**Kick-off: combat robot with front forks and a vertical spinner**

Our engineering club needs one robot for its own fights in the 1.36 kg class. It is a one-off this year. The club builds it and repairs it between bouts.

**What it must do**
- Run on four wheels, turn on the spot, and reach 0.8 m/s.
- Push a stalled opponent that takes 5 N to slide.
- Get under an opponent with the forks and feed it to the spinner. The forks may have to carry the whole opponent, 13.4 N.
- Store at least 4 J in the spinner within 3 s of starting. A jammed spinner must not wreck its own drive.
- Run for half an hour on a charge at a mean 12 W, from an 11.1 V battery.
- Have a way back onto its wheels after landing upside down.
- Stop all drives when the radio signal is lost, and from one switch on the robot that is reached without removing anything.

**Limits**
- Mass: 1,360 g ready to fight, by class rule.
- Size: it must fit a carrying case of 280 x 280 x 190 mm inside, with forks and spinner in any position.
- Arena: indoors, dry, on painted panels with seams up to 1 mm high. Expect dust and plastic chips.
- Repair: a broken fork is replaced within the 20 minutes between fights, with hand tools.

**What it must fit**
The club's stores hold Technic pins, cross axles, bushes, gears and wheels, and we use them. The grid is 8 mm, pin holes are 4.9 mm and axles 4.75 mm across. No glue or screws in the structure, so that anything can be taken apart.

**Making and cost**
This is a middle-priced hobby machine. The maker is a small plastics printing workshop. There is no money for moulds, and one person fits and assembles everything by hand.

## Design

## What the fight asks for

The class limit is 1,360 g. I plan for 1,000 g, or 9.8 N on the wheels. The cases that size things are:

- **Pushing:** 5 N at the floor.
- **Turning on the spot:** the tyres scrub sideways.
- **Forks:** 13.4 N, at worst on one fork.
- **Spinner:** 4 J, then a sudden stop.

## Layout around the spinner

The spinner takes the middle, between two towers 64 mm apart between centres. Its shaft stands 88.75 mm above the floor. The teeth reach 79 mm from the shaft, so they clear the floor by 9 mm and sweep up to 168 mm. The drive motors lie behind it, the battery low on the right and the weapon motor low on the left. The fork tips lie 9 mm ahead of the teeth's foremost reach.

| Choice | Option | Result |
|---|---|---|
| Wheel drive | Four motors | A 59.6 mm motor on the front axle would run through the weapon bay's wall |
| | Rear wheels only | The front wheels' share of the grip is lost |
| | **One motor a side, gears to the front wheel** | Chosen; both motors lie behind the spinner |
| Forks | Fixed to the chassis | The tip is 112 mm ahead of the front axle, and so is the rear axle behind it. 1 mm under the front wheels lifts the tip 2 mm |
| | One hinged plate a side | One seam lifts 88 mm of edge |
| | **Eight separate hinged forks** | Chosen; a seam disturbs only the fork that meets it |
| Spinner drive | Motor straight on the shaft | 1,240 rpm stores about 3.6 J, under the target |
| | **Gears, 36:28 overall** | Chosen; 1,590 rpm and about 6 J |

## Wheels that share one motor

Each side has a row of gears with 36, 28, 20, 28 and 36 teeth. At module 1 their centres are 32, 24, 24 and 32 mm, all on the 8 mm grid, and both wheels turn the same way.

| Case | Needed | Available |
|---|---|---|
| Speed | 0.8 m/s | 390 rpm x π x 49.5 mm = 1.0 m/s unloaded; 0.84 m/s if drag takes 0.03 N m a motor |
| Push | 5 N | 2 x 0.07 N m / 24.75 mm = 5.7 N at rated torque |
| Turn, friction 1.0, equal wheel loads | 9.8 N x 56/108 x 24.75 mm / 2 = 0.063 N m a motor | 0.07 N m rated, 0.18 N m at stall |

Grip limits the push to 5.9 N at a friction of 0.6. With 0.03 N m of drag added, the 5 N push and the turn each need about 0.09 N m a motor. That is over the rated torque but half the stall torque, so both must be short efforts. The front wheel and its idler share one bearing frame. It fills the space between two columns with 0.1 mm to spare at each end, which holds the gear centres.

## Forks that lie on the floor

Each fork is a channel 15.8 mm wide, on a 24 mm pitch, with an edge about 0.8 mm thick. It hangs from a carrier with a 5.0 mm bore on a 4.75 mm axle, and falls to the floor by its own weight. Stops allow 32 degrees up and 3 degrees further down.

An edge that lay on the floor would butt against a 1 mm seam. Each fork therefore rests on half a ball of 5 mm radius under its tip, which holds the edge's underside 1.4 mm up. The ball meets a 1 mm step at 37 degrees, whose cosine is 4/5. The step is then 70 mm ahead of the hinge and 24 mm below it, so it lifts the fork as long as this angle and the friction angle together stay under 71 degrees. That leaves 34 degrees, or a friction of 0.67.

With the whole opponent on one fork:

- **Fork:** 13.4 N, 29.4 mm from the hinge and 38 mm from the ball's foot, gives 222 N mm. The section modulus there is about 16 mm³, so the stress is 14 MPa. With the load on the very edge, the moment where the ball begins, 1.3 mm behind it, is only 17 N mm, and the thin section there sees about 9 MPa. Further back the ball thickens it.
- **Hinge axle:** the longest span between blocks is 48 mm. 13.4 x 48 / 4 = 161 N mm over 7.6 mm³ gives 21 MPa.

## A spinner built from beams

Two equal teeth balance each other without a counterweight. At 1 m/s and 1,590 rpm each tooth can bite 1,000 / (26.5 x 2) = 19 mm. Three crossed layers of beams form the core, with an eight-sided ring on each side. Ties join the ring's corner axles, because each half of the rim pulls outward with an estimated 32 N at full speed.

A hub on each side is keyed to the shaft and drives the rotor through four long pins. The shaft runs in both towers and in a third frame beyond the gears. The hubs leave 0.2 mm to each tower, which sets the end play.

Outside the arena a loose axle, 12 modules long, locks the rotor, which nothing else would hold still. Push the stopped rotor level with a stick. The axle then goes in from the right, through a beam on the tower and the tower itself, into a hole in the rotor's middle layer 32 mm from the shaft. The beam's cross hole grips it, and 48 mm stand out to pull by. If the motor starts, the rotor pushes with 0.10 N m / 32 mm = 3.1 N. At 28 mm from the tower that is 88 N mm over 7.6 mm³, or 12 MPa. Switch the robot on with the axle in, and draw it last. The model shows the robot without this axle, so take a third one of 12 modules besides the two that carry the forks.

The motor gives 0.14 N m at stall. After the gears, with a tenth lost, 0.14 x 28/36 x 0.9 = 0.10 N m reaches the shaft. From the estimated inertia of 0.00043 kg m², 4 J takes a little over 1 s before drag.

## A clutch for the jammed spinner

The motor's gear is a cup with 12 notches. Three spring arms on a keyed hub sit in it. They should slip at about 0.2 N m, above the motor's 0.14 N m and below the estimated 0.45 N m that an axle bears. Each arm trails its spoke, so the torque itself lifts the nose out of its notch and friction matters little. The arms are unloaded at rest, since nylon creeps. The clutch takes the shock of a sudden stop. In a lasting jam the motor stalls below the slip torque, so the driver must switch it off. Every clutch is tried with a lever and accepted at 0.18 to 0.25 N m.

The left tower settles as it is pushed onto its pins, which brings the next gear closer. The clutch gear's teeth are therefore shifted 0.4 mm inward.

## What is printed and what is bought

For one robot no mould pays. Shaped pieces are printed in nylon powder, which needs no supports inside frames and pockets.

| Pieces | Material | Process |
|---|---|---|
| Beams, frames, blocks (except twin pin blocks), connectors | PA12 | Printed; pin holes reamed, cross holes broached |
| Forks, carriers, rotor hubs | PA12 | Printed; pin holes reamed, hubs' cross holes broached |
| Skids, fairing | PA12 | Printed; cross holes broached |
| Clutch gear and hub | PA12 | Printed; hub broached, then tested as a pair |
| Pins, twin pin blocks, axles, axle joiners, bushes, 20- and 36-tooth gears | Acetal | Bought; some axles cut to length |
| 28-tooth gears | PA6 | Bought |
| Rims, spacer; tyres | ABS; TPE | Bought |
| Three motors, battery hub, plugs | Mainly ABS cases | Bought |

Printing changes two standard sizes. Beams are 7.5 mm wide instead of 7.4, and the recess round a pin hole is 6.0 mm instead of 6.2. That leaves a 0.75 mm wall instead of 0.6. Cross holes are broached to 4.72 mm, 0.03 mm tight on the axle.

## Power and leads

The battery hub holds 11.1 V x 0.6 Ah = 6.7 Wh, with the receiver and three outputs limited to 3.5 A. The motors stall at 1.3, 1.3 and 3.2 A. Each lead has four cores, two to a brush, so a core carries at most 1.6 A. The leads run behind the weapon bay, and none crosses a moving joint.

## Order of assembly and repair

1. Build the cross wall and weapon bay, then push on the two side drives and close the rear.
2. Thread each bank of forks on its axle. Stack the front corner links on short slave axles, which the real axles push out.
3. Drop the battery hub onto four pins and plug it in.
4. Raise the towers, fit the weapon gears, lower in the rotor and push its shaft through.

A fork is prised down off two pins. The tie between the drive motors parts at a joiner, so that one motor can come out.

## Check against the brief

| Target | Verdict |
|---|---|
| 1,360 g | Met by estimate: 1,000 g; to be weighed |
| 280 x 280 x 190 mm | Met: 253 long with forks at full reach, 248 wide, 168 high over the sweep |
| 0.8 m/s; turning | To be tested: 0.84 m/s with the assumed drag; the turn needs about 0.09 N m a motor of the 0.18 N m at stall |
| 5 N push | To be tested: it needs a tyre friction of 5 / 9.8 = 0.51 on dusty paint, and with drag about 0.09 N m a motor, over the rated torque |
| Getting under an opponent | To be tested: the fork edge's upper side rides 2.2 mm above the floor and may miss an opponent that lies lower |
| 13.4 N on forks | To be tested: fork and hinge axle reach about 14 and 21 MPa; pin joints are not calculated, and must be before release |
| 4 J in 3 s | To be tested: about 6 J before drag |
| Jammed spinner | Sudden stop: to be tested on the clutch. Lasting jam: missed; the stalled motor draws 3.2 A, under the output's 3.5 A limit, and can overheat |
| 12 W for half an hour | To be tested: it takes 6.0 of the 6.7 Wh, or 90% of a full charge, before losses |
| Self-righting | Missed with the rotor at rest: it pushes with 1.3 N against a weight of 9.8 N. Still spinning: to be tested |
| Stop | Signal loss: met, it cuts all drives. Switch: missed; the hub's button cuts all drives too, but is too near the rotor to press while it spins |
| 1 mm seams | Met by estimate with free forks: the fork edges clear 1.4 mm, and their balls climb a 1 mm step at a friction of up to 0.67. The chassis clears 4.8 mm. With the whole opponent on one ball, the step takes at least 13.4 N x tan 37° = 10 N from rest, over the 5.9 N of grip; the run-up that this needs is still to be worked out |
| Fork change in 20 minutes | To be tested |
| Technic grid, no glue or screws in the structure | Met: 8 mm pitch, 4.9 mm pin holes and 4.75 mm axles; pins and axles hold the structure |
| Middle price | Not costed; printing, bought parts and assembly hours must be priced first |

Weak spots, all of them still open:

- **Shaft:** 100 N in the middle of the rotor puts 50 N x 8 mm / 7.6 mm³ = 53 MPa into the acetal. Hard hits can exceed that, and the clutch does not protect against bending. Carry spare shafts until a steel one of the same section replaces it; its stress in a hard hit has yet to be calculated.
- **Self-righting:** two skids on the struts hold the robot's back off the floor. At standstill the rotor pushes with only 0.10 N m / 79 mm = 1.3 N, so it probably helps only if it is still spinning.
- **Stop button:** its edge is only 31 mm sideways from the rotor's side. Switch off by radio first, and lock the rotor before you reach for the button.
- **Fork edge:** on its ball, the edge's upper side rides 2.2 mm above the floor. It may miss an opponent that lies lower. The club must say how low its opponents lie; if that is under 2.2 mm, the edge must be thinned and the ball set higher, within the 0.4 mm that a seam leaves.
- **Dirt:** gears and plain bearings are unsealed. Chips can jam the wheel gears, so covers must close the gap between the walls wherever the tyres leave room.

## Next steps

None of these changes is in the model that follows yet, and all three hold up its release:

1. Move the stop switch to the rear wall; the bought hub must be altered or exchanged for that. The switch must break the 5.8 A that the three motors draw at stall.
2. Put a self-resetting fuse in the weapon motor's lead. Tests must show that it lets the rotor start, yet opens in a jam before the motor overheats.
3. Add a motor-driven righting arm and work out its torque. It needs a fourth motor output and part of the 360 g left in the class limit.

design.py (build123d, millimetres) builds the pieces and their assembly, and ends with product, the parts list, where each made piece names the folder of its shop programs. Its other words: bodies: what moves as one, the first standing still; joins: how the copies of a body hold; joints: a tree, each at 0 in the pose drawn; stops: copies that meet at the end of a range; couples: gears, screws, belts and cables; rolls: how it runs on the floor; cables: drawn only; order: each copy with the way it comes from, and how far; show: about six seconds of the product at work; along: threaded on before the wire is fixed; carries: the load of its use; yearly: how many are made in a year; spec: the ratings, loads, sizes and flows of such a product; drives: what moves each axis. Part 1 of 2:

FILE: design.py
"""Four-wheeled combat robot of pin-connected beams, with a vertical spinner and eight hinged forks."""

import functools
import math
from collections import defaultdict
from contextlib import contextmanager

from build123d import *


# ---------------------------------------------------------------- The beam system (Technic grid, pin hole, cross axle)
M = 8.0  # hole pitch, one module
THICK = 7.8  # a beam along its holes
THIN = 3.8  # a half beam along its holes
WIDE = 7.5  # a beam across its holes; 7.4 as standard
HOLE = 4.9  # pin hole
RECESS = 6.0  # takes a pin's collar and lips; 6.2 as standard, which leaves too thin a wall to print
RECESS_FLOOR = 3.05  # from the middle of the beam
POCKET_WALL, INSIDE_ROUND = 1.2, 0.4
POCKET_DEEP = 2.9
SADDLE_DEEP = 2.2  # pocket over a hole that lies across
SADDLE_TUBE = 7.1
CORNER_POCKET, CORNER_POCKET_AT = (1.9, 4.8, 1.2), 3.35  # in an open frame's short side, from each corner hole
AXLE, AXLE_RIB = 4.75, 1.85  # runs in a pin hole
CROSS, CROSS_RIB = 4.68, 1.8  # grips an axle
BROACH, BROACH_RIB = 4.72, 1.82  # a printed cross hole is broached to this size: 0.03 tight on an axle
AXLE_HEAD, AXLE_HEAD_HIGH = 5.6, 0.8
PIN, PIN_BORE = 4.98, 3.1  # friction pin, tight in a pin hole
PIN_LIP, PIN_COLLAR, PIN_COLLAR_LONG = 5.5, 5.65, 1.6
PIN_SLIT, PIN_SLIT_DEEP = 1.0, 6.0
PIN_LIP_ARC, PIN_LIP_LONG = 70, 0.65  # a lip on the back of each prong; a pin goes in with about 35 N and comes out with 65
END_GAP = 0.2  # pins and axles stop short of the module's end
BUSH, BUSH_WAIST, BUSH_SLOT = 7.3, 6.2, (4.4, 0.8)
SLEEVE = 7.1  # arms of connectors
SOCKET_FLOOR = 3.8  # from the middle of a connector's eye
FREE_HOLE = 5.0  # swings freely on an axle
BLOCK_CHEEK, BLOCK_BARREL, BLOCK_WEB = 1.2, 6.6, 2.4  # the short cross block: two cheeks, the barrel between them, and the web to its eye
TEE_POCKET, TEE_POCKETS_AT = (1.8, 1.6), (3.0, 5.0)  # in the tee's stem: their size, their pitch and their distance from the bar's middle

# ---------------------------------------------------------------- Wheels and gears
TYRE, TYRE_WIDE, TYRE_SHOULDER, TYRE_WALL = 49.5, 14.0, 2.6, 2.2
TREAD_DEEP, TREAD_BLOCKS, TREAD_GROOVE = 0.8, 24, 1.3
TYRE_BEAD, TYRE_CROWN = 29.7, 2.6  # the bead is stretched over the rim
RIM, RIM_RIDGE, RIM_WALL = 30.4, 32.4, 1.6
RIM_HUB = 15.4  # fills the room between the gear and the outer wall, and keeps the tyre off both
MODULE, PRESSURE_ANGLE, BACKLASH = 1.0, 20, 0.2
GEAR_LAND, GEAR_WEB, GEAR_RING = 3.6, 2.2, 1.8  # width of the full teeth, web, ring under the roots
WHEEL_TEETH, IDLER_TEETH, MIDDLE_TEETH = 36, 28, 20
BEARING_REACH = 3 * M - WIDE / 2 - 0.1  # half the bearing frame: 0.1 short of each column of the inner wall

# ---------------------------------------------------------------- Slip clutch in the weapon motor's gear
# It passes the motor's torque and ratchets at about 0.2 N m, so that a hit does not twist the weapon's shaft.
# Its notches take silicone grease. The arms stand unloaded at rest, since nylon creeps; the torque winds them up.
CLUTCH_BORE, CLUTCH_WEB, CLUTCH_NOTCHES = 26.8, 1.6, 12
CLUTCH_DISC, CLUTCH_SPOKE, CLUTCH_ARMS = 11.0, 4.4, 3
CLUTCH_ARM, CLUTCH_WIDE, CLUTCH_GAP = (1.8, 2.8, 4.0), 5.8, 0.6  # an arm's thickness at nose, middle and root, its width, and its gap to the bore
CLUTCH_ROOT, CLUTCH_FILLET = -96, 1.5  # degrees from an arm's nose to its spoke, and the radius there
CLUTCH_NOSE, CLUTCH_CATCH = 1.2, 0.7  # a nose's radius, and how deep it lies in its notch
CLUTCH_NOSES_AT = CLUTCH_BORE / 2 + CLUTCH_CATCH - CLUTCH_NOSE
CLUTCH_SHIFT = -0.4  # profile shift of its teeth, in modules: the idler above comes closer as the towers are pushed home on their pins

# ---------------------------------------------------------------- Forks, about the middle between their two pins
FORK_WIDE, FORK_WALL, FORK_TIP_ROUND = 15.8, 1.2, 6.0
FORK_ROOT = (3.6, -4.1, -1.6)  # back, front and underside of the root
FORK_BOSS = 6.9
FORK_LIP = [(-4.1, 9.6), (-57.0, -7.6), (-64.0, -13.4), (-66.5, -15.0)]
FORK_UNDERSIDE = [(-66.5, -16.0), (-52.5, -11.9), (-38.0, -7.3), (-24.5, -3.2), (-21.5, -1.4), (-4.1, -2.8)]
FORK_FLOOR = [(-5.4, -1.2), (-22.5, 0.3), (-24.0, -1.7), (-36.5, -4.0), (-37.6, -5.9), (-51.0, -8.8), (-52.1, -10.5), (-64.0, -13.9), (-67.0, -15.4)]
FORK_BALL, FORK_BALL_AT = 5.0, (-61.0, -12.85)  # the half ball under the tip, which climbs a 1 mm seam: its radius and its middle
FORK_DOWN = 5.7  # degrees from upright pins until the ball lies on the floor; all forks rest there, by their own weight
FORK_DROP, FORK_UP = 9.0, 26.0  # degrees from upright pins until the heel meets the lower rail, and until the pins meet the upper one
HEEL_DEEP, HEEL_ROOT, HEEL_TIP = 13.0, 4.8, 2.6

# ---------------------------------------------------------------- Rotor hub, skid, fairing
HUB_FLATS, HUB_NOTCH, HUB_NOTCH_DEEP = 24.4, 5.0, 1.4
SKID_BARREL, SKID_BACK, SKID_EDGE = 10.5, 1.0, 0.8  # the skid's barrel: its length, how far it is set back, and its edge radius
SKID_SLOPE = 55  # degrees at which its flanks fall
FAIRING_LONG, FAIRING_EAR, FAIRING_PINS = 44.0, (-15.0, 8.0), (1, 3)  # length, second hole, and the modules at which two pins hold it
FAIRING_TOP, FAIRING_HEAD, FAIRING_STEP = 1.4, 8.5, 1.6  # the head: its top over the uppermost module, its height, and the step under its ear
FAIRING_SKIN, FAIRING_FLANK, FAIRING_BULGE = 1.4, 1.5, (-4.0, 9.6)
FAIRING_WAIST, FAIRING_TIP = (-9.5, -23.0), 6.0  # a point of its hollow edge, and the width of its lower end
FAIRING_RELIEF, FAIRING_RELIEF_WIDE = 1.0, 7.0  # under the head: room round the tips of the gear on the weapon's shaft
FAIRING_POCKET_DEEP = 6.5  # of the head's two pockets

# ---------------------------------------------------------------- Motors
MOTOR_SIDE, GEARBOX_LONG, RIDGE_LONG, MOTOR_LONG = 23.4, 15.6, 10.0, 59.6
RIDGE_WIDE, RIDGE_HIGH = 16.0, 2.6
MOTOR_CAP, MOTOR_SEAM = 6.0, 0.3  # the cap on the tail's end, and the seam round it
OUTPUT, OUTPUT_LONG = 7.0, 8.8
RACER_NOSE, RACER_TAIL = 26.5, 59.0  # from its output
RACER_LUGS = (0, 4)  # modules from its output

# ---------------------------------------------------------------- Battery hub, about the middle of its underside
CASE_WIDE, CASE_LONG, CASE_HIGH, CASE_ROUND, CASE_EDGE = 39.0, 79.0, 20.0, 3.0, 1.2
CASE_LUG = 5.5  # modules to the row of pin holes at each end
PLUG, PLUG_HIGH, STUD, STUD_HIGH = 15.8, 4.8, 4.8, 1.7
PORT_WELL = 3.2  # the drives' plugs lie so deep in the case
PORTS = {"right": (-11.0, 28.0, CASE_HIGH - PORT_WELL), "left": (-11.0, 2.0, CASE_HIGH - PORT_WELL), "weapon": (7.0, 28.0, CASE_HIGH)}
SPIGOT = (12.4, 4.6, 4.4)
BUTTON, BUTTON_HIGH, BUTTON_BEZEL, BUTTON_AT = 6.0, 1.6, 9.0, (10.0, -10.0)
BUTTON_COLLAR = (7.6, 1.0)  # across and high, under the bezel
FLAP, FLAP_AT = (3.0, 13.0, 2.0), (10.5, 13.0)  # over the charging socket
FLAP_TONGUE = (2.4, 8.4, 3.0)  # stops the socket's mouth
CORE, CORES = 1.5, 4  # one core of a flat lead

# ---------------------------------------------------------------- Hole plans
# One letter a module: the axis of its hole, small for a pin hole and capital for a cross hole.
H_FRAME = ["yyzyzyzyzyy",
           "..x.....x..",
           "..x.....x..",
           "..x.....x..",
           "yyzyzyzyzyy"]
OPEN_FRAME = ["zyzyzyz",
              "x.....x",
              "x.....x",
              "x.....x",
              "zyzyzyz"]
LONG_FRAME = ["zyzyzyzyzyzyzyzyzyz",
              "x.................x",
              "zyzyzyzyzyzyzyzyzyz"]
CORNER_BEAM = ["zyzyz",
               "x....",
               "Z...."]
BRACE_BLOCK = ["zzY",
               "Z.."]
TEE_BLOCK = ["zzz",
             ".X."]
PLANS = {
    **{f"Beam {n}": ["z" * n] for n in (2, 3, 4, 5, 7, 9, 11, 13)},
    "Keyed beam 2": ["ZZ"], "Keyed beam 3": ["Zzz"], "Keyed beam 5": ["Zzzzz"], "Thin beam 2": ["ZZ"], "Thin beam 3": ["ZzZ"],
    "Cross block 2": ["Yz"], "Cross block 3": ["YzY"], "Cross block 5": ["YzzzY"], "End block": ["zzY"], "Twin pin block": ["zyz"],
    "Alternating beam 15": ["zy" * 7 + "z"], "H frame": H_FRAME, "Open frame": OPEN_FRAME, "Long frame": LONG_FRAME,
    "Corner beam": CORNER_BEAM, "Brace block": BRACE_BLOCK, "Tee block": TEE_BLOCK,
}
X, Y, Z = Vector(1, 0, 0), Vector(0, 1, 0), Vector(0, 0, 1)
AXES = {"x": X, "y": Y, "z": Z}
LOW, HIGH = (Align.CENTER, Align.CENTER, Align.MIN), (Align.CENTER, Align.CENTER, Align.MAX)


def cells(plan):
    return {(i, j): letter for j, row in enumerate(plan) for i, letter in enumerate(row) if letter.isalpha()}


def inside_corners(face):
    return [v for v in face.vertices() if sum(face.is_inside(Vector(v) + heading(a) * 0.1) for a in range(10, 360, 45)) > 4]


def heading(angle):
    return Vector(round(math.cos(math.radians(angle)), 12), round(math.sin(math.radians(angle)), 12), 0)


def facing(at, way):
    """A place whose z axis points along way, and whose x axis is level."""
    return Location(Plane(at, x_dir=Z.cross(way), z_dir=way))


# ---------------------------------------------------------------- Features that all elements share
@functools.cache
def pin_hole(recess=True):
    """Along z, with a recess at each end."""
    with BuildPart() as hole:
        Cylinder(HOLE / 2, M / 2, align=LOW)
        if recess:
            with Locations((0, 0, RECESS_FLOOR)):
                Cylinder(RECESS / 2, M / 2 - RECESS_FLOOR, align=LOW)
        mirror(about=Plane.XY)
    return hole.part


@functools.cache
def cross_socket(deep):
    """A cross hole from its floor at z = 0 up to its mouth."""
    with BuildPart() as socket:
        with BuildSketch():
            Rectangle(M, CROSS_RIB)
            Rectangle(CROSS_RIB, M)
            Circle(CROSS / 2, mode=Mode.INTERSECT)
        extrude(amount=deep)
    return socket.part


@functools.cache
def cross_hole(long=M):
    with BuildPart() as hole:
        with Locations((0, 0, -long / 2)):
            add(cross_socket(long))
    return hole.part


@functools.cache
def web_pockets():
    """The two pockets between neighbouring holes, in the face that looks along +z."""
    edge = WIDE / 2 - POCKET_WALL
    with BuildPart() as pockets:
        with BuildSketch(Plane.XY.offset(M / 2)):
            Polygon((-0.4, 1.2), (0.4, 1.2), (1.1, edge), (-1.1, edge), align=None)
            mirror(about=Plane.XZ)
        extrude(amount=-POCKET_DEEP)
    return pockets.part


@functools.cache
def saddle_pocket(start, end):
    """A pocket in the +z face over a hole that runs along y; the hole's tube stands in it."""
    with BuildPart() as pocket:
        with BuildSketch(Plane.XY.offset(M / 2)):
            with Locations(((start + end) / 2, 0)):
                Rectangle(end - start, WIDE - 2 * POCKET_WALL)
        extrude(amount=-SADDLE_DEEP)
        Cylinder(SADDLE_TUBE / 2, M, rotation=(90, 0, 0), mode=Mode.SUBTRACT)
    return pocket.part


@functools.cache
def tip_rounding():
    """Takes the corners off an end that points along +x and whose hole runs along y."""
    with BuildPart() as corners:
        with Locations((-0.22, 0, 0)):
            Box(4.2, M, M + 1, align=(Align.MIN, Align.CENTER, Align.CENTER))
            Cylinder(3.95, M, rotation=(90, 0, 180), mode=Mode.SUBTRACT)
    return corners.part


def corner_pockets():
    """The four pockets in an open frame's short sides."""
    long, high, deep = CORNER_POCKET
    with BuildPart() as pocket:
        with Locations((0, 0, WIDE / 2)):
            Box(long, high, 2 * deep)
    ends = ((0, -X), ((len(OPEN_FRAME[0]) - 1) * M, X))
    return [facing((x, y, 0), way) * pocket.part for x, way in ends for y in (CORNER_POCKET_AT, (len(OPEN_FRAME) - 1) * M - CORNER_POCKET_AT)]


def outline(grid):
    """The outline round the modules of a plan: round about an upright hole, square about one that lies."""
    with BuildSketch() as sketch:
        for (i, j), letter in grid.items():
            with Locations((i * M, j * M)):
                Circle(WIDE / 2) if letter in "zZ" else Rectangle(WIDE, WIDE)
            for way in (X, Y):
                if (i + way.X, j + way.Y) in grid:
                    with Locations(Vector(i, j) * M + way * M / 2):
                        Rectangle(M, WIDE, rotation=90 * way.Y)
        if not faces()[0].inner_wires() and inside_corners(faces()[0]):
            fillet(inside_corners(faces()[0]), INSIDE_ROUND)
    return sketch.sketch


@functools.cache
def element(shape):
    """A beam, block or frame after its hole plan: first hole at the origin, middle plane at z = 0."""
    plan, thin = PLANS[shape], shape.startswith("Thin")
    grid = cells(plan)
    beside = {c: [w for w in (X, -X, Y, -Y) if (c[0] + w.X, c[1] + w.Y) in grid] for c in grid}
    turned = lambda at, way, up=1: Location(Plane(at, x_dir=way, z_dir=Z * up))
    with BuildPart() as piece:
        extrude(outline(grid), amount=(THIN if thin else THICK) / 2, both=True)
        holes, pockets = [], corner_pockets() if plan is OPEN_FRAME else []
        for cell, letter in grid.items():
            at = Vector(*cell) * M
            neighbour = lambda way: grid[cell[0] + way.X, cell[1] + way.Y].lower()
            if letter in "zZ":
                holes.append(Location(at) * (cross_hole() if letter == "Z" else pin_hole(not thin)))
                for way in beside[cell]:
                    if neighbour(way) == "z" and way.X + way.Y > 0 and not thin:
                        pockets += [turned(at + way * M / 2, way, up) * web_pockets() for up in (1, -1)]
                continue
            axis = AXES[letter.lower()]
            holes.append(facing(at, axis) * (cross_hole() if letter.isupper() else pin_hole()))
            if len(beside[cell]) == 1:
                pockets.append(turned(at, -beside[cell][0]) * tip_rounding())
            flat = [way for way in beside[cell] if neighbour(way) == "z"]
            for up in (1, -1) if flat else ():
                pockets.append(turned(at, flat[0], up) * saddle_pocket(-4.0 if len(flat) == 2 else 1.6, 4.0))
            for way in beside[cell]:
                if neighbour(way) == letter and way.Y > 0:
                    pockets += [facing(at + way * M / 2, out) * web_pockets() for out in (axis, -axis)]
        if pockets:
            add(pockets, mode=Mode.SUBTRACT)
        add(holes, mode=Mode.SUBTRACT)
    return piece.part


def make_cross_block_2():
    """A cross hole along y at the origin, in a barrel between two cheeks, and an upright eye in the next module."""
    with BuildPart() as block:
        with BuildSketch(Plane.XZ.offset(WIDE / 2), Plane.XZ.offset(BLOCK_CHEEK - WIDE / 2)):
            Circle(WIDE / 2)
            Rectangle(M, WIDE, align=(Align.MIN, Align.CENTER))
        extrude(amount=-BLOCK_CHEEK)
        Cylinder(BLOCK_BARREL / 2, WIDE, rotation=(90, 0, 180))
        Box(M, WIDE, BLOCK_WEB, align=(Align.MIN, Align.CENTER, Align.CENTER))
        with BuildSketch():
            with Locations((M, 0)):
                Circle(WIDE / 2)
                Rectangle(POCKET_WALL, WIDE, align=(Align.MAX, Align.CENTER))
        extrude(amount=THICK / 2, both=True)
        add([facing((0, 0, 0), Y) * cross_hole(), Location((M, 0, 0)) * pin_hole()], mode=Mode.SUBTRACT)
    return block.part


def make_tee_block():
    """A bar of three holes, and a square stem with a cross hole along the bar."""
    pitch, out = TEE_POCKETS_AT
    with BuildPart() as tee:
        extrude(outline(cells(TEE_BLOCK)), amount=THICK / 2)
        with Locations((M / 2, 0, 0), (M * 1.5, 0, 0)):
            add(web_pockets(), mode=Mode.SUBTRACT)
        with BuildSketch(Plane.XY.offset(THICK / 2)):
            with Locations((M, out)):
                with GridLocations(pitch, 0, 2, 1):
                    RectangleRounded(*TEE_POCKET, INSIDE_ROUND)
        extrude(amount=-CORNER_POCKET[2], mode=Mode.SUBTRACT)
        mirror(about=Plane.XY)
        with Locations([(k * M, 0, 0) for k in range(3)]):
            add(pin_hole(), mode=Mode.SUBTRACT)
        add(facing((M, M, 0), X) * cross_hole(), mode=Mode.SUBTRACT)
    return tee.part


# ---------------------------------------------------------------- Pins, axles and bushes, all along x, and connectors, their eyes along z
@functools.cache
def pin_end(modules):
    """From the collar's middle at x = 0 to a slit end with its two lips."""
    end, r = modules * M - END_GAP, PIN / 2
    with BuildPart() as half:
        with BuildSketch():
            Polygon((0, PIN_BORE / 2), (end, PIN_BORE / 2), (end, r - 0.12), (end - 0.3, r),
                    (PIN_COLLAR_LONG / 2, r), (PIN_COLLAR_LONG / 2, PIN_COLLAR / 2), (0, PIN_COLLAR / 2), align=None)
        revolve(axis=Axis.X)
        with BuildSketch(*[Plane.XY.rotated((angle - PIN_LIP_ARC / 2, 0, 0)) for angle in (0, 180)]):
            Polygon((end, r - 0.05), (end - 0.3, PIN_LIP / 2), (end - 0.5, PIN_LIP / 2), (end - PIN_LIP_LONG, r), (end - PIN_LIP_LONG, r - 0.4), (end, r - 0.4), align=None)
        revolve(axis=Axis.X, revolution_arc=PIN_LIP_ARC)
        with Locations((end, 0, 0)):
            Box(2 * PIN_SLIT_DEEP, PIN_SLIT, M, mode=Mode.SUBTRACT)
    return half.part


def friction_pin(modules):
    """The collar lies between the first module, at the origin, and the second."""
    with BuildPart() as pin:
        with Locations((M / 2, 0, 0)):
            add(pin_end(modules - 1))
            add(pin_end(1), rotation=(0, 0, 180))
    return pin.part


def cross_bar(start, end):
    with BuildPart() as bar:
        with BuildSketch(Plane.YZ.offset(start)):
            Rectangle(M, AXLE_RIB)
            Rectangle(AXLE_RIB, M)
        extrude(amount=end - start)
        with BuildSketch():
            Polygon((start, 0), (end, 0), (end, AXLE / 2 - 0.4), (end - 0.5, AXLE / 2), (start + 0.5, AXLE / 2), (start, AXLE / 2 - 0.4), align=None)
        revolve(axis=Axis.X, mode=Mode.INTERSECT)
    return bar.part


def cross_axle(modules, head=False):
    """The first module lies at the origin; a head sinks into the recess there."""
    start = END_GAP - M / 2
    with BuildPart() as axle:
        add(cross_bar(start, start + modules * M - 2 * END_GAP))
        if head:
            with Locations(Plane.YZ.offset(-THICK / 2)):
                Cylinder(AXLE_HEAD / 2, AXLE_HEAD_HIGH, align=LOW)
    return axle.part


def make_axle_pin():
    """The axle end lies at the origin, the pin in the next module."""
    with BuildPart() as pin:
        add(cross_bar(END_GAP - M / 2, M / 2))
        with Locations((M / 2, 0, 0)):
            add(pin_end(1))
            Cylinder(PIN_COLLAR / 2, PIN_COLLAR_LONG / 2, align=LOW, rotation=(0, 90, 0))
    return pin.part


def bush(long, waist, slotted=False):
    half, flange = long / 2, min(1.2, long / 4)
    with BuildPart() as piece:
        with BuildSketch():
            Polygon((-half, 0), (half, 0), (half, BUSH / 2), (half - flange, BUSH / 2), (half - flange - 0.3, waist / 2),
                    (flange + 0.3 - half, waist / 2), (flange - half, BUSH / 2), (-half, BUSH / 2), align=None)
        revolve(axis=Axis.X)
        add(facing((0, 0, 0), X) * cross_hole(long + END_GAP), mode=Mode.SUBTRACT)
        if slotted:
            Box(*BUSH_SLOT, M, mode=Mode.SUBTRACT)
    return piece.part


def make_spacer():
    with BuildPart() as spacer:
        Cylinder(WIDE / 2, THICK)
        add(pin_hole(), mode=Mode.SUBTRACT)
    return spacer.part


# Connectors: the eye's hole, and each arm's angle and length in modules
CONNECTORS = {"Elbow": ("Z", [(0, 1.5), (135, 1.5)]), "Straight connector": ("z", [(90, 1.5), (270, 1.5)]), "Eye connector": ("Z", [(0, 1.0)])}


def connector(shape):
    eye, arms = CONNECTORS[shape]
    with BuildPart() as piece:
        Cylinder(WIDE / 2, THICK, rotation=(0, 0, arms[0][0] + 250))
        for angle, long in arms:
            with Locations(facing(heading(angle) * 0.5, heading(angle))):
                Cylinder(SLEEVE / 2, long * M - END_GAP - 0.5, align=LOW)
        for angle, long in arms:
            add(facing(heading(angle) * SOCKET_FLOOR, heading(angle)) * cross_socket(long * M - SOCKET_FLOOR), mode=Mode.SUBTRACT)
        add(cross_hole() if eye == "Z" else pin_hole(), mode=Mode.SUBTRACT)
    return piece.part


def make_twin_pin_block():
    with BuildPart() as block:
        add(element("Twin pin block"))
        for x in (0, 2 * M):
            for way in (Y, -Y):
                with Locations(Plane(Vector(x, 0, 0) + way * M / 2, x_dir=way, z_dir=Z)):
                    add(pin_end(1))
                    with Locations((-1.0, 0, 0)):
                        Cylinder(PIN / 2 - 0.3, 1.4, align=LOW, rotation=(0, 90, 0))
        with Locations((0, 0, 0), (2 * M, 0, 0)):
            add(pin_hole(), mode=Mode.SUBTRACT)
    return block.part


def make_bearing_frame():
    """Its end holes carry the front wheel and the front idler. It fills the room between two columns, so that the gears keep their centres."""
    inner = 2 * M - WIDE / 2
    with BuildPart() as piece:
        with BuildSketch():
            Rectangle(4 * M, WIDE)
            with GridLocations(BEARING_REACH + inner, 0, 2, 1):
                Rectangle(BEARING_REACH - inner, 2 * M + WIDE)
            fillet(inside_corners(faces()[0]), INSIDE_ROUND)
        extrude(amount=THICK / 2)
        with GridLocations(M, 0, 4, 1):
            add(web_pockets(), mode=Mode.SUBTRACT)
        with Locations([Plane((x, y, 0), x_dir=Y * -y, z_dir=Z) for x in (2 * M, -2 * M) for y in (M, -M)]):
            add(saddle_pocket(1.6, 4.0), mode=Mode.SUBTRACT)
        mirror(about=Plane.XY)
        with GridLocations(M, 0, 5, 1):
            add(pin_hole(), mode=Mode.SUBTRACT)
        add([facing((x, y, 0), X) * cross_hole(M + 1) for x in (2 * M, -2 * M) for y in (M, -M)], mode=Mode.SUBTRACT)
    return piece.part


# ---------------------------------------------------------------- Gears and wheels, about z
def toothed_disc(teeth, turn=0.0, shift=0.0):
    """Double-bevel teeth on a full disc; turn sets them that many pitches off the x axis, and shift that many modules outward."""
    pitch = MODULE * teeth / 2
    base, root, tip = pitch * math.cos(math.radians(PRESSURE_ANGLE)), pitch - (1.25 - shift) * MODULE, pitch + (1 + shift) * MODULE
    thick = (math.pi * MODULE - BACKLASH) / 2 + 2 * shift * MODULE * math.tan(math.radians(PRESSURE_ANGLE))
    involute = lambda r: math.degrees(math.sqrt(max((r / base) ** 2 - 1, 0)) - math.acos(min(base / r, 1)))
    half = lambda r: math.degrees(thick / 2 / pitch) + involute(pitch) - involute(r)
    radii = [max(base, root + 0.3), pitch, tip + 0.05]
    with BuildPart() as piece:
        with BuildSketch():
            with BuildLine():
                for k in range(teeth):
                    middle = (k + turn) * 360 / teeth
                    rise, fall = ([heading(middle + side * half(r)) * r for r in [root, *radii]] for side in (-1, 1))
                    Line(*rise[:2])
                    ThreePointArc(*rise[1:])
                    Line(rise[-1], fall[-1])
                    ThreePointArc(*fall[:0:-1])
                    Polyline(fall[1], fall[0], heading(middle + 360 / teeth - half(root)) * root)
            make_face()
        extrude(amount=THICK / 2 + 0.1, both=True)
        upper = [(0, THICK / 2), (root + 0.5, THICK / 2), (tip, GEAR_LAND / 2)]
        with BuildSketch(Plane.XZ):
            Polygon(*upper, *((r, -z) for r, z in upper[::-1]), align=None)
        revolve(axis=Axis.Z, mode=Mode.INTERSECT)
    return piece.part


def gear(teeth, turn=0.0):
    ring = MODULE * (teeth / 2 - 1.25) - GEAR_RING
    with BuildPart() as piece:
        add(toothed_disc(teeth, turn))
        with BuildSketch(Plane.XZ):
            Polygon((BUSH / 2, THICK / 2), (BUSH / 2 + 0.1, GEAR_WEB / 2), (ring - 0.1, GEAR_WEB / 2), (ring, THICK / 2), align=None)
            mirror(about=Plane.XZ)
        revolve(axis=Axis.Z, mode=Mode.SUBTRACT)
        if ring > M + HOLE / 2:
            with PolarLocations(M, 4):
                add(pin_hole(False), mode=Mode.SUBTRACT)
        add(cross_hole(), mode=Mode.SUBTRACT)
    return piece.part


def make_clutch_gear():
    """A toothed cup, open toward -z and notched inside. Its round bore runs on the axle.
    The motor drives a notch's steep flank; the other flank runs out along a tangent of the bore, so that it does not lock an arm that is pushed nose first."""
    floor, nose = THICK / 2 - CLUTCH_WEB, X * CLUTCH_NOSES_AT
    ramp = heading(math.degrees(math.acos((CLUTCH_BORE / 2 - CLUTCH_NOSE) / CLUTCH_NOSES_AT)))
    with BuildSketch() as notch:
        Polygon(nose, nose + ramp * CLUTCH_NOSE, ramp * CLUTCH_BORE / 2, align=None)
        with Locations(nose):
            Circle(CLUTCH_NOSE)
    with BuildPart() as cup:
        add(toothed_disc(WHEEL_TEETH, shift=CLUTCH_SHIFT))
        with BuildSketch(Plane.XY.offset(floor)):
            Circle(CLUTCH_BORE / 2)
            with PolarLocations(0, CLUTCH_NOTCHES):
                add(notch.sketch)
        extrude(amount=-THICK, mode=Mode.SUBTRACT)
        with Locations((0, 0, END_GAP / 2)):
            Cylinder(BUSH / 2, floor, align=LOW)
        Cylinder(FREE_HOLE / 2, M, mode=Mode.SUBTRACT)
    return cup.part


def make_clutch_hub():
    """Keyed to the axle, which turns it about -z. Each arm is a tapered spring that trails its spoke,
    so that the torque itself lifts the nose from its notch, and friction counts little."""
    outer, angles = CLUTCH_BORE / 2 - CLUTCH_GAP, (0, CLUTCH_ROOT / 2, CLUTCH_ROOT)
    back = [heading(a) * outer for a in angles]
    belly = [heading(a) * (outer - thick) for a, thick in zip(angles, CLUTCH_ARM)]
    foot = outer - CLUTCH_SPOKE / 2
    with BuildSketch() as arm:
        with BuildLine():
            ThreePointArc(*back)
            Line(back[-1], belly[-1])
            ThreePointArc(*belly[::-1])
            Line(belly[0], back[0])
        make_face()
        with Locations((CLUTCH_NOSES_AT, 0)):
            Circle(CLUTCH_NOSE)
        with Locations(heading(CLUTCH_ROOT) * foot / 2):
            SlotCenterToCenter(foot, CLUTCH_SPOKE, rotation=CLUTCH_ROOT)
    with BuildPart() as hub:
        with BuildSketch():
            Circle(CLUTCH_DISC / 2)
            with PolarLocations(0, CLUTCH_ARMS):
                add(arm.sketch)
            fillet([v for v in inside_corners(faces()[0]) if Vector(v).length < belly[1].length], CLUTCH_FILLET)
        extrude(amount=CLUTCH_WIDE / 2, both=True)
        with Locations((0, 0, THIN - CLUTCH_WIDE / 2)):  # room for the gear's boss
            Cylinder(BUSH / 2 + 0.3, THIN, align=LOW, mode=Mode.SUBTRACT)
        add(cross_hole(), mode=Mode.SUBTRACT)
    return hub.part


def make_rim():
    r, half = RIM / 2, TYRE_WIDE / 2
    upper = [(0, RIM_HUB / 2), (BUSH / 2, RIM_HUB / 2), (BUSH / 2 + 0.1, RIM_WALL / 2), (r - RIM_WALL - 0.2, RIM_WALL / 2), (r - RIM_WALL, half),
             (r - 0.4, half), (r - 0.03, half - 0.4), (r + 0.03, half - TYRE_WALL - 0.1), (r + 0.08, 1.4), (RIM_RIDGE / 2 - 0.03, 1.2)]
    with BuildPart() as rim:
        with BuildSketch(Plane.XZ):
            Polygon(*upper, (RIM_RIDGE / 2, 0), *((a, -b) for a, b in upper[::-1]), align=None)
        revolve(axis=Axis.Z)
        with PolarLocations(M, 6):
            add(pin_hole(False), mode=Mode.SUBTRACT)
        add(cross_hole(RIM_HUB + END_GAP), mode=Mode.SUBTRACT)
    return rim.part


def make_tyre():
    """A hollow ring with three staggered rows of tread blocks."""
    r, half, step = TYRE / 2, TYRE_WIDE / 2, 360 / TREAD_BLOCKS
    long, floor, bead = (r * math.radians(step) - TREAD_GROOVE) / 2, r - TREAD_DEEP, TYRE_BEAD / 2
    with BuildPart() as blocks:
        with BuildSketch(Plane.YZ.offset(r - 2.0)):
            Polygon((-long, -1.2), (0, -2.0), (long, -1.2), (long, 1.2), (0, 2.0), (-long, 1.2), align=None)
        with BuildSketch(Plane(heading(step / 2) * (r - 2.0), x_dir=heading(step / 2 + 90), z_dir=heading(step / 2))):
            Polygon((-long, 3.4), (0, 2.6), (long, 3.4), (long, half - 0.4), (-long, half - 0.4), align=None)
            mirror(about=Plane.XZ)
        extrude(amount=3)
        with BuildSketch(Plane.XZ):
            Rectangle(r, TYRE_WIDE + 0.6, align=(Align.MIN, Align.CENTER))
            fillet(vertices().group_by(Axis.X)[-1], TYRE_SHOULDER)
        revolve(axis=Axis.Z, mode=Mode.INTERSECT)
    with BuildPart() as tyre:
        with BuildSketch(Plane.XZ):
            with Locations((bead, 0)):
                Rectangle(floor - bead, TYRE_WIDE, align=(Align.MIN, Align.CENTER))
            chamfer(vertices().group_by(Axis.X)[-1], 1.2)
            RectangleRounded(2 * (floor - TYRE_CROWN), 2 * (half - TYRE_WALL), 1.5, mode=Mode.SUBTRACT)
        revolve(axis=Axis.Z)
        with PolarLocations(0, TREAD_BLOCKS, start_angle=step / 4):
            add(blocks.part)
    return tyre.part


# ---------------------------------------------------------------- Forks
def fork_underside():
    """From just beyond the tip to just behind the root."""
    (back, front, under), (tip, bottom) = FORK_ROOT, FORK_UNDERSIDE[0]
    return [(tip - 1, bottom - 0.2), *FORK_UNDERSIDE[1:], (front + 0.2, under), (back + 1, under)]


def make_fork():
    back, front, under = FORK_ROOT
    half, tip, top, bottom = FORK_WIDE / 2, FORK_LIP[-1][0], FORK_LIP[0][1], FORK_UNDERSIDE[0][1]
    with BuildPart() as fork:
        with BuildSketch(Plane.XY.offset(bottom - 1)):
            with Locations((0, (back + tip) / 2)):
                Rectangle(FORK_WIDE, back - tip)
            fillet(vertices().group_by(Axis.Y)[0], FORK_TIP_ROUND)
        extrude(amount=top - bottom + 2)
        with BuildSketch(Plane.YZ):
            Polygon((back + 1, under), (back + 1, THICK / 2), (front + 0.1, THICK / 2), *FORK_LIP[:-1], (tip - 1, FORK_LIP[-1][1] - 0.4), *fork_underside()[:-1], align=None)
        extrude(amount=M + 1, both=True, mode=Mode.INTERSECT)
        with Locations((0, *FORK_BALL_AT)):  # the channel, cut next, takes off its upper half
            Sphere(FORK_BALL)
        with BuildPart(mode=Mode.SUBTRACT):
            with BuildSketch(Plane.YZ):
                Polygon(*FORK_FLOOR, (tip - 1, top + 1), (FORK_FLOOR[0][0], top + 1), align=None)
            extrude(amount=half - FORK_WALL, both=True)
        with Locations((-M / 2, 0, -RECESS_FLOOR), (M / 2, 0, -RECESS_FLOOR)):  # the pins' lips catch under these two bosses
            Cylinder(FORK_BOSS / 2, RECESS_FLOOR, align=LOW)
            Cylinder(HOLE / 2, RECESS_FLOOR + THICK / 2, align=LOW, mode=Mode.SUBTRACT)
        add(web_pockets(), mode=Mode.SUBTRACT)
    return fork.part


def make_right_carrier():
    """About the hinge on z: the pins' plate lies one module along -x and +y, the heel hangs along -y."""
    r, down = WIDE / 2, math.radians(FORK_DROP)
    heel = (M - THICK / 2 - HEEL_DEEP * math.sin(down)) / math.cos(down)
    with BuildPart() as carrier:
        with BuildSketch():
            with Locations((-M, M)):
                Rectangle(WIDE, THICK)
        extrude(amount=M / 2 + r, both=True)
        with BuildSketch(Plane.ZX):
            with Locations((0, -M)):
                SlotCenterToCenter(M, WIDE + 0.2)
        extrude(amount=2 * M, mode=Mode.INTERSECT)
        with BuildSketch():  # lug, web and heel
            Circle(r)
            Polygon((-1.0, 0), (2.5, 2.5), (-M + r - 0.6, M + 3.2), (-M + r - 0.6, M - 3.4), align=None)
            Polygon((heel, 0), (heel - HEEL_ROOT, 0), (heel - HEEL_TIP, -HEEL_DEEP), (heel, -HEEL_DEEP), align=None)
            fillet(inside_corners(faces()[0]), INSIDE_ROUND)
        extrude(amount=THICK)
        Cylinder(FREE_HOLE / 2, M, align=LOW, mode=Mode.SUBTRACT)
        for z in (-M / 2, M / 2):
            add(facing((-M, M, z), Y) * pin_hole(), mode=Mode.SUBTRACT)
    return carrier.part


def make_left_carrier():
    with BuildPart() as carrier:
        add(make_right_carrier())
        mirror(about=Plane.YZ, mode=Mode.REPLACE)
    return carrier.part


# ---------------------------------------------------------------- Rotor hub, skid and fairing
def make_rotor_hub():
    with BuildPart() as hub:
        with BuildSketch():
            RegularPolygon(HUB_FLATS / 2, 8, major_radius=False, rotation=22.5)
            with PolarLocations(HUB_FLATS / 2, 4, start_angle=45):
                RectangleRounded(2 * HUB_NOTCH_DEEP, HUB_NOTCH, INSIDE_ROUND, mode=Mode.SUBTRACT)
        extrude(amount=THICK / 2)
        with BuildSketch(Plane.XY.offset(THICK / 2)):
            with PolarLocations(7.2, 4, start_angle=45):
                Circle(2.2)
        extrude(amount=-POCKET_DEEP, mode=Mode.SUBTRACT)
        mirror(about=Plane.XY)
        with PolarLocations(M, 4):
            add(pin_hole(), mode=Mode.SUBTRACT)
        add(cross_hole(), mode=Mode.SUBTRACT)
    return hub.part


def make_skid():
    """A split connector over the strut's end: two thin cheeks with their cross holes along x, under a barrel that lies along z, one module up +y."""
    r, half = WIDE / 2, M / 2 + THIN
    with BuildPart() as skid:
        with BuildSketch(Plane.XY.offset(SKID_BACK)):
            with BuildLine():
                shoulder = JernArc((0, M + r), (1, 0), r, -SKID_SLOPE)
                Polyline(shoulder @ 1, (half, r - 0.5), (half, 0), (0, 0), (0, M + r))
            make_face()
            mirror(about=Plane.YZ)
        extrude(amount=SKID_BARREL / 2, both=True)
        fillet([e for e in edges().filter_by(Plane.XY) if e.center().Y > r], SKID_EDGE)
        with BuildSketch(Plane.ZY):
            SlotCenterToCenter(M, WIDE)
        extrude(amount=half, both=True)
        Box(M, M - END_GAP, 2 * M, mode=Mode.SUBTRACT)
        with Locations((0, M, 0)):
            Cylinder(HOLE / 2, 2 * M, mode=Mode.SUBTRACT)
        add([facing(Z * z, X) * cross_hole(2 * M) for z in (-M / 2, M / 2)], mode=Mode.SUBTRACT)
    return skid.part


def fairing_face(inset):
    """Draws the fairing's curved face, or the line that far behind it, from the spine's side to the ear's."""
    r, ear = WIDE / 2 - inset, Vector(FAIRING_EAR)
    flank = (r, FAIRING_FLANK)
    Line((r, 0), flank)
    ThreePointArc(flank, Vector(FAIRING_BULGE) - heading(55) * inset, ear + heading(100) * r)
    ThreePointArc(ear + heading(100) * r, ear + heading(140) * r, ear - X * r)


def make_fairing():
    """A curved skin that narrows along -y, under a head with two pin holes; it bulges along +z, to the robot's front."""
    r, top, tip = WIDE / 2, FAIRING_TOP, FAIRING_TOP - FAIRING_LONG
    ear, end, chin = Vector(FAIRING_EAR), Plane.XZ.offset(-FAIRING_TOP), FAIRING_TOP - FAIRING_HEAD
    with BuildPart() as fairing:
        with BuildSketch(end):
            with BuildLine():
                fairing_face(0)
                ThreePointArc(ear - X * r, ear + heading(225) * r, ear - Y * r)
                Polyline(ear - Y * r, (-r, ear.Y - r), (-r, 0))
                ThreePointArc((-r, 0), (0, -r), (r, 0))
            make_face()
        extrude(amount=FAIRING_LONG)
        with BuildPart(mode=Mode.SUBTRACT):
            with BuildSketch(Plane.XZ.offset(-chin)):
                with BuildLine():
                    fairing_face(FAIRING_SKIN)
                    Polyline(ear - X * (r - FAIRING_SKIN), (-3 * M, ear.Y), (-3 * M, -M), (M, -M), (M, 0), (r - FAIRING_SKIN, 0))
                make_face()
            extrude(amount=FAIRING_LONG)
            with Locations([(0, -k * M, -M) for k in FAIRING_PINS]):  # room for the bosses
                Cylinder(SLEEVE / 2, 3 * M, align=LOW, rotation=(0, 0, 45), mode=Mode.SUBTRACT)
        with BuildSketch(Plane.XY.offset(-r)):
            with BuildLine():
                edge = ThreePointArc((ear.X - r + FAIRING_STEP, chin), FAIRING_WAIST, (r - FAIRING_TIP, tip))
                Polyline(edge @ 1, (M, tip), (M, M), (-3 * M, M), (-3 * M, chin), edge @ 0)
            make_face()
        extrude(amount=3 * M, mode=Mode.INTERSECT)
        with BuildSketch(end):
            with BuildLine():
                Polyline((-11.2, 10.4), (-11.2, 5.4), (-4.4, 5.4), (-3.2, 7.6))
                ThreePointArc((-3.2, 7.6), (-7.0, 9.6), (-11.2, 10.4))
            make_face()
            Polygon((-2.8, 3.8), (1.2, 3.4), (-1.4, 6.2), align=None)
        extrude(amount=FAIRING_POCKET_DEEP, mode=Mode.SUBTRACT)
        with Locations(facing((-M, -2 * M, -M), X)):  # the gear's middle
            Cylinder(MODULE * (IDLER_TEETH / 2 + 1) + FAIRING_RELIEF, FAIRING_RELIEF_WIDE, mode=Mode.SUBTRACT)
        with Locations(end * Location((0, 0, 0))):
            Cylinder(HOLE / 2, FAIRING_TOP + M - CROSS / 2 - POCKET_WALL, align=LOW, mode=Mode.SUBTRACT)
        with Locations(end * Location(ear)):
            Cylinder(HOLE / 2, THICK, align=LOW, mode=Mode.SUBTRACT)
        with Locations([Plane((0, -k * M, THICK / 2), x_dir=X, z_dir=-Z) for k in FAIRING_PINS]):
            add(cross_socket(M), mode=Mode.SUBTRACT)
    return fairing.part


# ---------------------------------------------------------------- Motors, bought; outputs along +x
def make_drive_motor():
    """The gear end. Its front module lies at the origin."""
    face = THICK / 2
    with BuildPart() as case:
        with BuildSketch(Plane.YZ.offset(face)):
            RectangleRounded(MOTOR_SIDE, MOTOR_SIDE, 0.8)
        extrude(amount=-GEARBOX_LONG)
        with BuildSketch(Plane.XZ):
            with Locations((face - GEARBOX_LONG - RIDGE_LONG / 2 + 0.5, MOTOR_SIDE / 2)):
                Ellipse(RIDGE_LONG / 2 + 0.5, RIDGE_HIGH)
            split(bisect_by=Plane.XZ.offset(-MOTOR_SIDE / 2), keep=Keep.BOTTOM)
        extrude(amount=RIDGE_WIDE / 2 + 1, both=True)
        with Locations(facing((face, 0, 0), -X)):
            Cylinder(OUTPUT / 2 + 0.1, OUTPUT_LONG + 0.1, align=LOW, mode=Mode.SUBTRACT)
        for k in (M, -M):
            add(facing((0, k, 0), X) * pin_hole(), mode=Mode.SUBTRACT)
            with Locations(facing((0, 0, k), Y)):
                Cylinder(HOLE / 2, MOTOR_SIDE, mode=Mode.SUBTRACT)
    return case.part


def make_drive_motor_tail():
    with BuildPart() as tail:
        with BuildSketch(Plane.YZ.offset(THICK / 2 - GEARBOX_LONG)):
            RectangleRounded(MOTOR_SIDE, MOTOR_SIDE, 1.5)
        extrude(amount=GEARBOX_LONG - MOTOR_LONG)
        with BuildSketch(Plane.YZ.offset(THICK / 2 - MOTOR_LONG + MOTOR_CAP)):
            Rectangle(MOTOR_SIDE + 1, MOTOR_SIDE + 1)
            RectangleRounded(MOTOR_SIDE - 2 * MOTOR_SEAM, MOTOR_SIDE - 2 * MOTOR_SEAM, 1.2, mode=Mode.SUBTRACT)
        extrude(amount=MOTOR_SEAM, mode=Mode.SUBTRACT)
        with Locations(facing((-6 * M, 0, M), -X)):  # socket of the tie between the tails
            add(cross_socket(M), mode=Mode.SUBTRACT)
    return tail.part


def make_drive_motor_output():
    with BuildPart() as output:
        with Locations(facing((THICK / 2, 0, 0), -X)):
            Cylinder(OUTPUT / 2, OUTPUT_LONG, align=LOW)
        add(facing((0, 0, 0), X) * cross_hole(), mode=Mode.SUBTRACT)
    return output.part


def make_weapon_motor():
    half = MOTOR_SIDE / 2
    with BuildPart() as case:
        with BuildSketch(Plane.YZ):
            with Locations((half - RACER_NOSE, 0)):
                Circle(half)
                Rectangle(RACER_TAIL + RACER_NOSE - half, MOTOR_SIDE, align=(Align.MIN, Align.CENTER))
        extrude(amount=half, both=True)
        chamfer(edges().filter_by(Axis.Y), 2)
        with BuildSketch(Plane.YZ):
            with Locations([((k + 0.5) * M, 0) for k in RACER_LUGS]):
                RectangleRounded(M + WIDE, 4 * M + WIDE, WIDE / 2 - 0.1)
        extrude(amount=M + THICK / 2, both=True)
        with Locations(facing((0, 0, 0), X)):
            Cylinder(OUTPUT / 2 + 0.1, 4 * M, mode=Mode.SUBTRACT)
        for at in [(x, (k + n) * M, z) for x in (M, -M) for k in RACER_LUGS for n in (0, 1) for z in (2 * M, -2 * M)]:
            add(facing(at, X) * pin_hole(), mode=Mode.SUBTRACT)
    return case.part


def make_weapon_motor_output():
    with BuildPart() as output:
        with Locations(facing((0, 0, 0), X)):
            Cylinder(OUTPUT / 2, 2 * M + THICK)
        for x in (-M, 0, M):
            add(facing((x, 0, 0), X) * cross_hole(), mode=Mode.SUBTRACT)
    return output.part


# ---------------------------------------------------------------- Battery hub and motor plugs, bought
def keyed_outline(size, more=0.0):
    """A plug's nose; one corner is cut off so that it goes in one way only."""
    with BuildSketch() as nose:
        Rectangle(size[0] + more, size[1] + more)
        chamfer(vertices().group_by(Axis.X)[-1].sort_by(Axis.Y)[-1], 1.0)
    return nose.sketch


def make_battery_hub():
    """A flat case with three motor ports, pinned to the chassis by a row of holes at each end."""
    with BuildPart() as case:
        with BuildSketch():
            RectangleRounded(CASE_WIDE, CASE_LONG, CASE_ROUND)
        extrude(amount=CASE_HIGH)
        fillet(edges().group_by(Axis.Z)[-1], CASE_EDGE)
        with BuildSketch(Plane.XY.offset(THICK)):  # lugs
            with GridLocations(0, 2 * CASE_LUG * M, 1, 2):
                SlotCenterToCenter(4 * M, WIDE)
            Rectangle(4 * M, 2 * CASE_LUG * M)
        extrude(amount=THICK)
        with Locations((0, 0, THICK * 1.5)):
            with GridLocations(M, 2 * CASE_LUG * M, 5, 2):
                add(pin_hole(), mode=Mode.SUBTRACT)
        with Locations([(x - 1, y, z) for x, y, z in PORTS.values() if z < CASE_HIGH]):
            Box(2 * M + 2.4, 2 * M + 0.4, PORT_WELL, align=LOW, mode=Mode.SUBTRACT)
        for at in PORTS.values():
            with BuildSketch(Plane(at)):
                add(keyed_outline(SPIGOT, -0.06))
            extrude(amount=-SPIGOT[2] - END_GAP, mode=Mode.SUBTRACT)
        with Locations((*BUTTON_AT, CASE_HIGH)):
            Cylinder(BUTTON_BEZEL / 2, BUTTON_HIGH / 2, align=LOW)
            Cylinder(BUTTON / 2, BUTTON_HIGH, align=LOW, mode=Mode.SUBTRACT)
            Cylinder(BUTTON_COLLAR[0] / 2, BUTTON_COLLAR[1], align=HIGH, mode=Mode.SUBTRACT)
        with Locations((*FLAP_AT, CASE_HIGH)):
            Box(FLAP_TONGUE[0] - 0.06, FLAP_TONGUE[1] - 0.06, FLAP_TONGUE[2] + END_GAP, align=HIGH, mode=Mode.SUBTRACT)
    return case.part


def make_hub_button():
    with BuildPart() as button:
        Cylinder(BUTTON / 2, BUTTON_HIGH, align=LOW)
        fillet(edges().sort_by(Axis.Z)[-1], INSIDE_ROUND)
        Cylinder(BUTTON_COLLAR[0] / 2, BUTTON_COLLAR[1], align=HIGH)
    return button.part


def make_hub_flap():
    with BuildPart() as flap:
        Box(*FLAP, align=LOW)
        fillet(edges().group_by(Axis.Z)[-1].filter_by(Axis.Y), INSIDE_ROUND)
        Box(*FLAP_TONGUE, align=HIGH)
    return flap.part


def make_plug():
    """A studded block; its spigot reaches down into a port of the hub."""
    with BuildPart() as plug:
        Box(PLUG, PLUG, PLUG_HIGH, align=LOW)
        with Locations((0, 0, PLUG_HIGH)):
            with GridLocations(M, M, 2, 2):
                Cylinder(STUD / 2, STUD_HIGH, align=LOW)
        with BuildSketch():
            add(keyed_outline(SPIGOT))
        extrude(amount=-SPIGOT[2])
        with BuildSketch():
            Rectangle(SPIGOT[0] - 2, SPIGOT[1] - 2)
        extrude(amount=-SPIGOT[2], mode=Mode.SUBTRACT)
    return plug.part


# ---------------------------------------------------------------- The stock elements, each from its family
def make_alternating_beam_15():
    return element("Alternating beam 15")


def make_axle_2():
    return cross_axle(2)


def make_axle_3():
    return cross_axle(3)


def make_axle_4():
    return cross_axle(4)


def make_axle_5():
    return cross_axle(5)


def make_axle_6():
    return cross_axle(6)


def make_axle_7():
    return cross_axle(7)


def make_axle_12():
    return cross_axle(12)


def make_axle_15():
    return cross_axle(15)


def make_axle_joiner():
    """It takes one module of an axle from each end, up to the stop in its middle."""
    with BuildPart() as joiner:
        add(bush(M + THICK, BUSH - 0.1))
        Cylinder(BUSH_WAIST / 2, 2 * END_GAP, rotation=(0, 90, 0))
    return joiner.part


def make_beam_2():
    return element("Beam 2")


def make_beam_3():
    return element("Beam 3")


def make_beam_4():
    return element("Beam 4")


def make_beam_5():
    return element("Beam 5")


def make_beam_7():
    return element("Beam 7")


def make_beam_9():
    return element("Beam 9")


def make_beam_11():
    return element("Beam 11")


def make_beam_13():
    return element("Beam 13")


def make_brace_block():
    return element("Brace block")


def make_bush():
    return bush(THICK, BUSH_WAIST, slotted=True)


def make_corner_beam():
    return element("Corner beam")


def make_cross_block_3():
    return element("Cross block 3")


def make_cross_block_5():
    return element("Cross block 5")


def make_elbow():
    return connector("Elbow")


def make_end_block():
    return element("End block")


def make_eye_connector():
    return connector("Eye connector")


def make_gear_20():
    return gear(MIDDLE_TEETH)


def make_gear_28():
    return gear(IDLER_TEETH, 0.5)


def make_gear_36():
    return gear(WHEEL_TEETH)


def make_h_frame():
    return element("H frame")


def make_half_bush():
    return bush(THIN, BUSH_WAIST)


def make_keyed_beam_2():
    return element("Keyed beam 2")


def make_keyed_beam_3():
    return element("Keyed beam 3")


def make_keyed_beam_5():
    return element("Keyed beam 5")


def make_long_frame():
    return element("Long frame")


def make_long_pin():
    return friction_pin(3)


def make_open_frame():
    return element("Open frame")


def make_pin():
    return friction_pin(2)


def make_stop_axle_2():
    return cross_axle(2, head=True)


def make_stop_axle_3():
    return cross_axle(3, head=True)


def make_stop_axle_4():
    return cross_axle(4, head=True)


def make_stop_axle_5():
    return cross_axle(5, head=True)


def make_straight_connector():
    return connector("Straight connector")


def make_thin_beam_2():
    return element("Thin beam 2")


def make_thin_beam_3():
    return element("Thin beam 3")


# ---------------------------------------------------------------- The grid, in modules: x to the left, y to the rear, z up
LEVEL = TYRE / 2 - 2 * M  # of the lowest beams over the floor, mm
OUTER, INNER, BAY, DECK = 15, 11, 4, 8  # side wall, inner wall, weapon bay's wall and tower, deck beam
WHEELS, GEARS = 13.5, 12
AXLES = 2  # level of all wheel axles and of the fork hinges
FRONT_AXLE, FRONT_IDLER, MIDDLE_IDLER, REAR_IDLER, REAR_AXLE = 4, 8, 11, 14, 18
CROSS_WALL, REAR_WALL = 13, 20
SHAFT = (1, 10)  # y and z of the weapon's shaft
ROTOR_ANGLE = 2.5  # nose down
WEAPON_GEARS, TRAIN = 7, 5  # x of the weapon's gears, y of the lower three
FORKS, FORK_HINGE = (5.5, 8.5, 11.5, 14.5), -1
RING_TOP, RING_SIDE = (2.5, 6.5), (6, 3)  # corners of the rotor's eight-sided rings
HUB_AT = (-DECK, 6.5, 1 - THICK * 1.5 / M)

PLACES, BODIES, JOINS = defaultdict(list), defaultdict(list, chassis=[]), []
STEPS, SITES, BORES, RODS = [[]], [("chassis", Location((0, 0, LEVEL)))], [], []
SPOTS = [[]]

# Holes of the pieces that have no plan: place in mm, axis, and whether it is a cross hole
KEYED = [(Vector(), Z, True)]
OTHER_HOLES = {
    "Bush": [(Vector(), X, True)], "Half bush": [(Vector(), X, True)], "Axle joiner": [(Vector(), X, True)], "Spacer": [(Vector(), Z, False)],
    "Gear 20": KEYED, "Gear 28": KEYED, "Gear 36": KEYED, "Clutch hub": KEYED, "Rim": KEYED,
    "Rotor hub": KEYED + [(heading(a) * M, Z, False) for a in (0, 90, 180, 270)],
    **{name: [(Vector(), Z, eye == "Z")] + [(heading(a) * (long - 0.5) * M, heading(a), True) for a, long in arms] for name, (eye, arms) in CONNECTORS.items()},
    "Bearing frame": [(Vector(x, y) * M, X, True) for x in (2, -2) for y in (1, -1)],
    "Fork": [(X * k * M / 2, Z, False) for k in (1, -1)],
    **{name: [(Vector(side * M, M, k * M / 2), Y, False) for k in (1, -1)] for name, side in (("Right carrier", -1), ("Left carrier", 1))},
    "Skid": [(Z * k * M / 2, X, True) for k in (1, -1)],
    "Fairing": [(Y * -k * M, Z, True) for k in FAIRING_PINS],
    "Drive motor": [(Y * k * M, X, False) for k in (1, -1)], "Drive motor tail": [(Vector(-6.5 * M, 0, M), X, True)], "Drive motor output": [(Vector(), X, True)],
    "Weapon motor": [(Vector(1, k, z) * M, X, False) for k in RACER_LUGS for z in (2, -2)], "Weapon motor output": [(Vector(), X, True)],
    "Battery hub": [(Vector(k * M, y * M, THICK * 1.5), Z, False) for k in range(-2, 3) for y in (CASE_LUG, -CASE_LUG)],
}


def way_of(place, way):
    return (place * Location(way)).position - place.position


def numbers(v):
    return [round(k, 3) + 0.0 for k in v]


def point(x, y, z):
    return numbers((x * M, y * M, LEVEL + z * M))


def step(copies, spots, come):
    """One step of the assembly; the pieces come from far enough out to be clear of all that stands there."""
    entry, site = {"put": copies}, SITES[-1][1]
    travel = lambda way: max(round(max(p.dot(way) for p in SPOTS[-1]) - min(p.dot(way) for p in spots)), 0) + 4 * M
    if isinstance(come, tuple):  # round a corner: the last move, its modules, and the way in
        last, way = way_of(site, come[0]) * come[1] * M, way_of(site, come[2])
        entry["path"] = [numbers(last), numbers(way * travel(way))]
    elif SPOTS[-1]:
        way = way_of(site, come.normalized())
        entry.update({"from": numbers(way), "travel": travel(way)})
    STEPS[-1].append(entry)
    SPOTS[-1] += spots


@contextmanager
def group(name, come):
    """What is built inside is built aside, and then put in as one."""
    STEPS.append([])
    SPOTS.append([])
    yield
    steps, spots = STEPS.pop(), SPOTS.pop()
    STEPS[-1].append({"group": name, "steps": steps})
    step(["@" + name], spots, come)


@contextmanager
def moving(body, site=None):
    SITES.append((body, site or SITES[-1][1]))
    yield
    SITES.pop()


def lay(shape, colour, at, along, normal, rod=()):
    """Records one copy with its holes. rod: for a pin or axle."""
    piece, (body, site) = f"{shape} {colour}".strip(), SITES[-1]
    place = site * Location(Plane(Vector(at) * M, x_dir=along, z_dir=normal))
    PLACES[piece].append(place)
    copy = f"{piece}-{len(PLACES[piece])}"
    BODIES[body].append(copy)
    holes = [(Vector(*c) * M, AXES[k.lower()], k.isupper()) for c, k in cells(PLANS[shape]).items()] if shape in PLANS else OTHER_HOLES.get(shape, [])
    bores = [(copy, (place * Location(p)).position, way_of(place, axis), cross) for p, axis, cross in holes]
    rods = [(copy, (place * Location(X * k * M)).position, way_of(place, X), kind) for k, kind in enumerate(rod)]
    BORES.extend(bores)
    RODS.extend(rods)
    return copy, [place.position] + [entry[1] for entry in bores + rods]


def put(shape, colour, at, along, normal, come, rod=()):
    copy, spots = lay(shape, colour, at, along, normal, rod)
    step([copy], spots, come)
    return copy


def span(a, b):
    way = Vector(b) - Vector(a)
    return round(way.length) + 1, way.normalized()


def square_to(way):
    return Z if abs(way.X) > 0.9 else X


def beam(colour, a, b, holes, come, kind="Beam"):
    """A straight piece from the hole at a to the hole at b; holes is the axis of its plan's z holes."""
    count, along = span(a, b)
    return put(f"{kind} {count}", colour, a, along, holes, come)


def block(colour, a, b, holes, come):
    return beam(colour, a, b, holes, come, "Cross block")


def key(colour, a, b, holes, come):
    return beam(colour, a, b, holes, come, "Keyed beam")


def frame(shape, colour, middle, along, normal, come):
    plan = PLANS[shape]
    return put(shape, colour, Vector(middle) - along * (len(plan[0]) - 1) / 2 - normal.cross(along) * (len(plan) - 1) / 2, along, normal, come)


def axle(colour, a, b, come=None, head=False, rib=None):
    """From the module at a to that at b; it is pushed in from a's side unless come says otherwise."""
    count, along = span(a, b)
    return put(f"{'Stop axle' if head else 'Axle'} {count}", colour, a, along, rib or square_to(along), come or -along, ["axle"] * count)


def pin(colour, a, b, come):
    """The collar lies next to a."""
    count, along = span(a, b)
    return put("Pin" if count == 2 else "Long pin", colour, a, along, square_to(along), come, ["lip", "shank", "lip"] if count == 3 else ["lip", "lip"])


def axle_pin(colour, a, b, come):
    """The axle end lies at a."""
    along = span(a, b)[1]
    return put("Axle pin", colour, a, along, square_to(along), come, ["axle", "lip"])


def collar(colour, at, along, come, shape="Bush", rib=None):
    return put(shape, colour, at, along, rib or square_to(along), come)


def cog(teeth, at, come, turn=0.0):
    return put(f"Gear {teeth}", {WHEEL_TEETH: "black", IDLER_TEETH: "grey", MIDDLE_TEETH: "tan"}[teeth], at, turned(turn), X, come)


def turned(angle):
    """The y axis, turned about x."""
    return Vector(0, math.cos(math.radians(angle)), math.sin(math.radians(angle)))


SIDES = {"right": -1, "left": 1}
NAMED = {}  # the copies that drives, couples and stops speak of


# ---------------------------------------------------------------- Chassis
def seat(x, y, level, way):
    """A block about x with three upright holes, snapped to the side of the rail at y by two pins that bear its load in shear."""
    for k in (x - 2, x + 2):
        axle_pin("black", (k, y + way.Y, level), (k, y, level), way)
    block("black", (x - 2, y + way.Y, level), (x + 2, y + way.Y, level), Z, way)
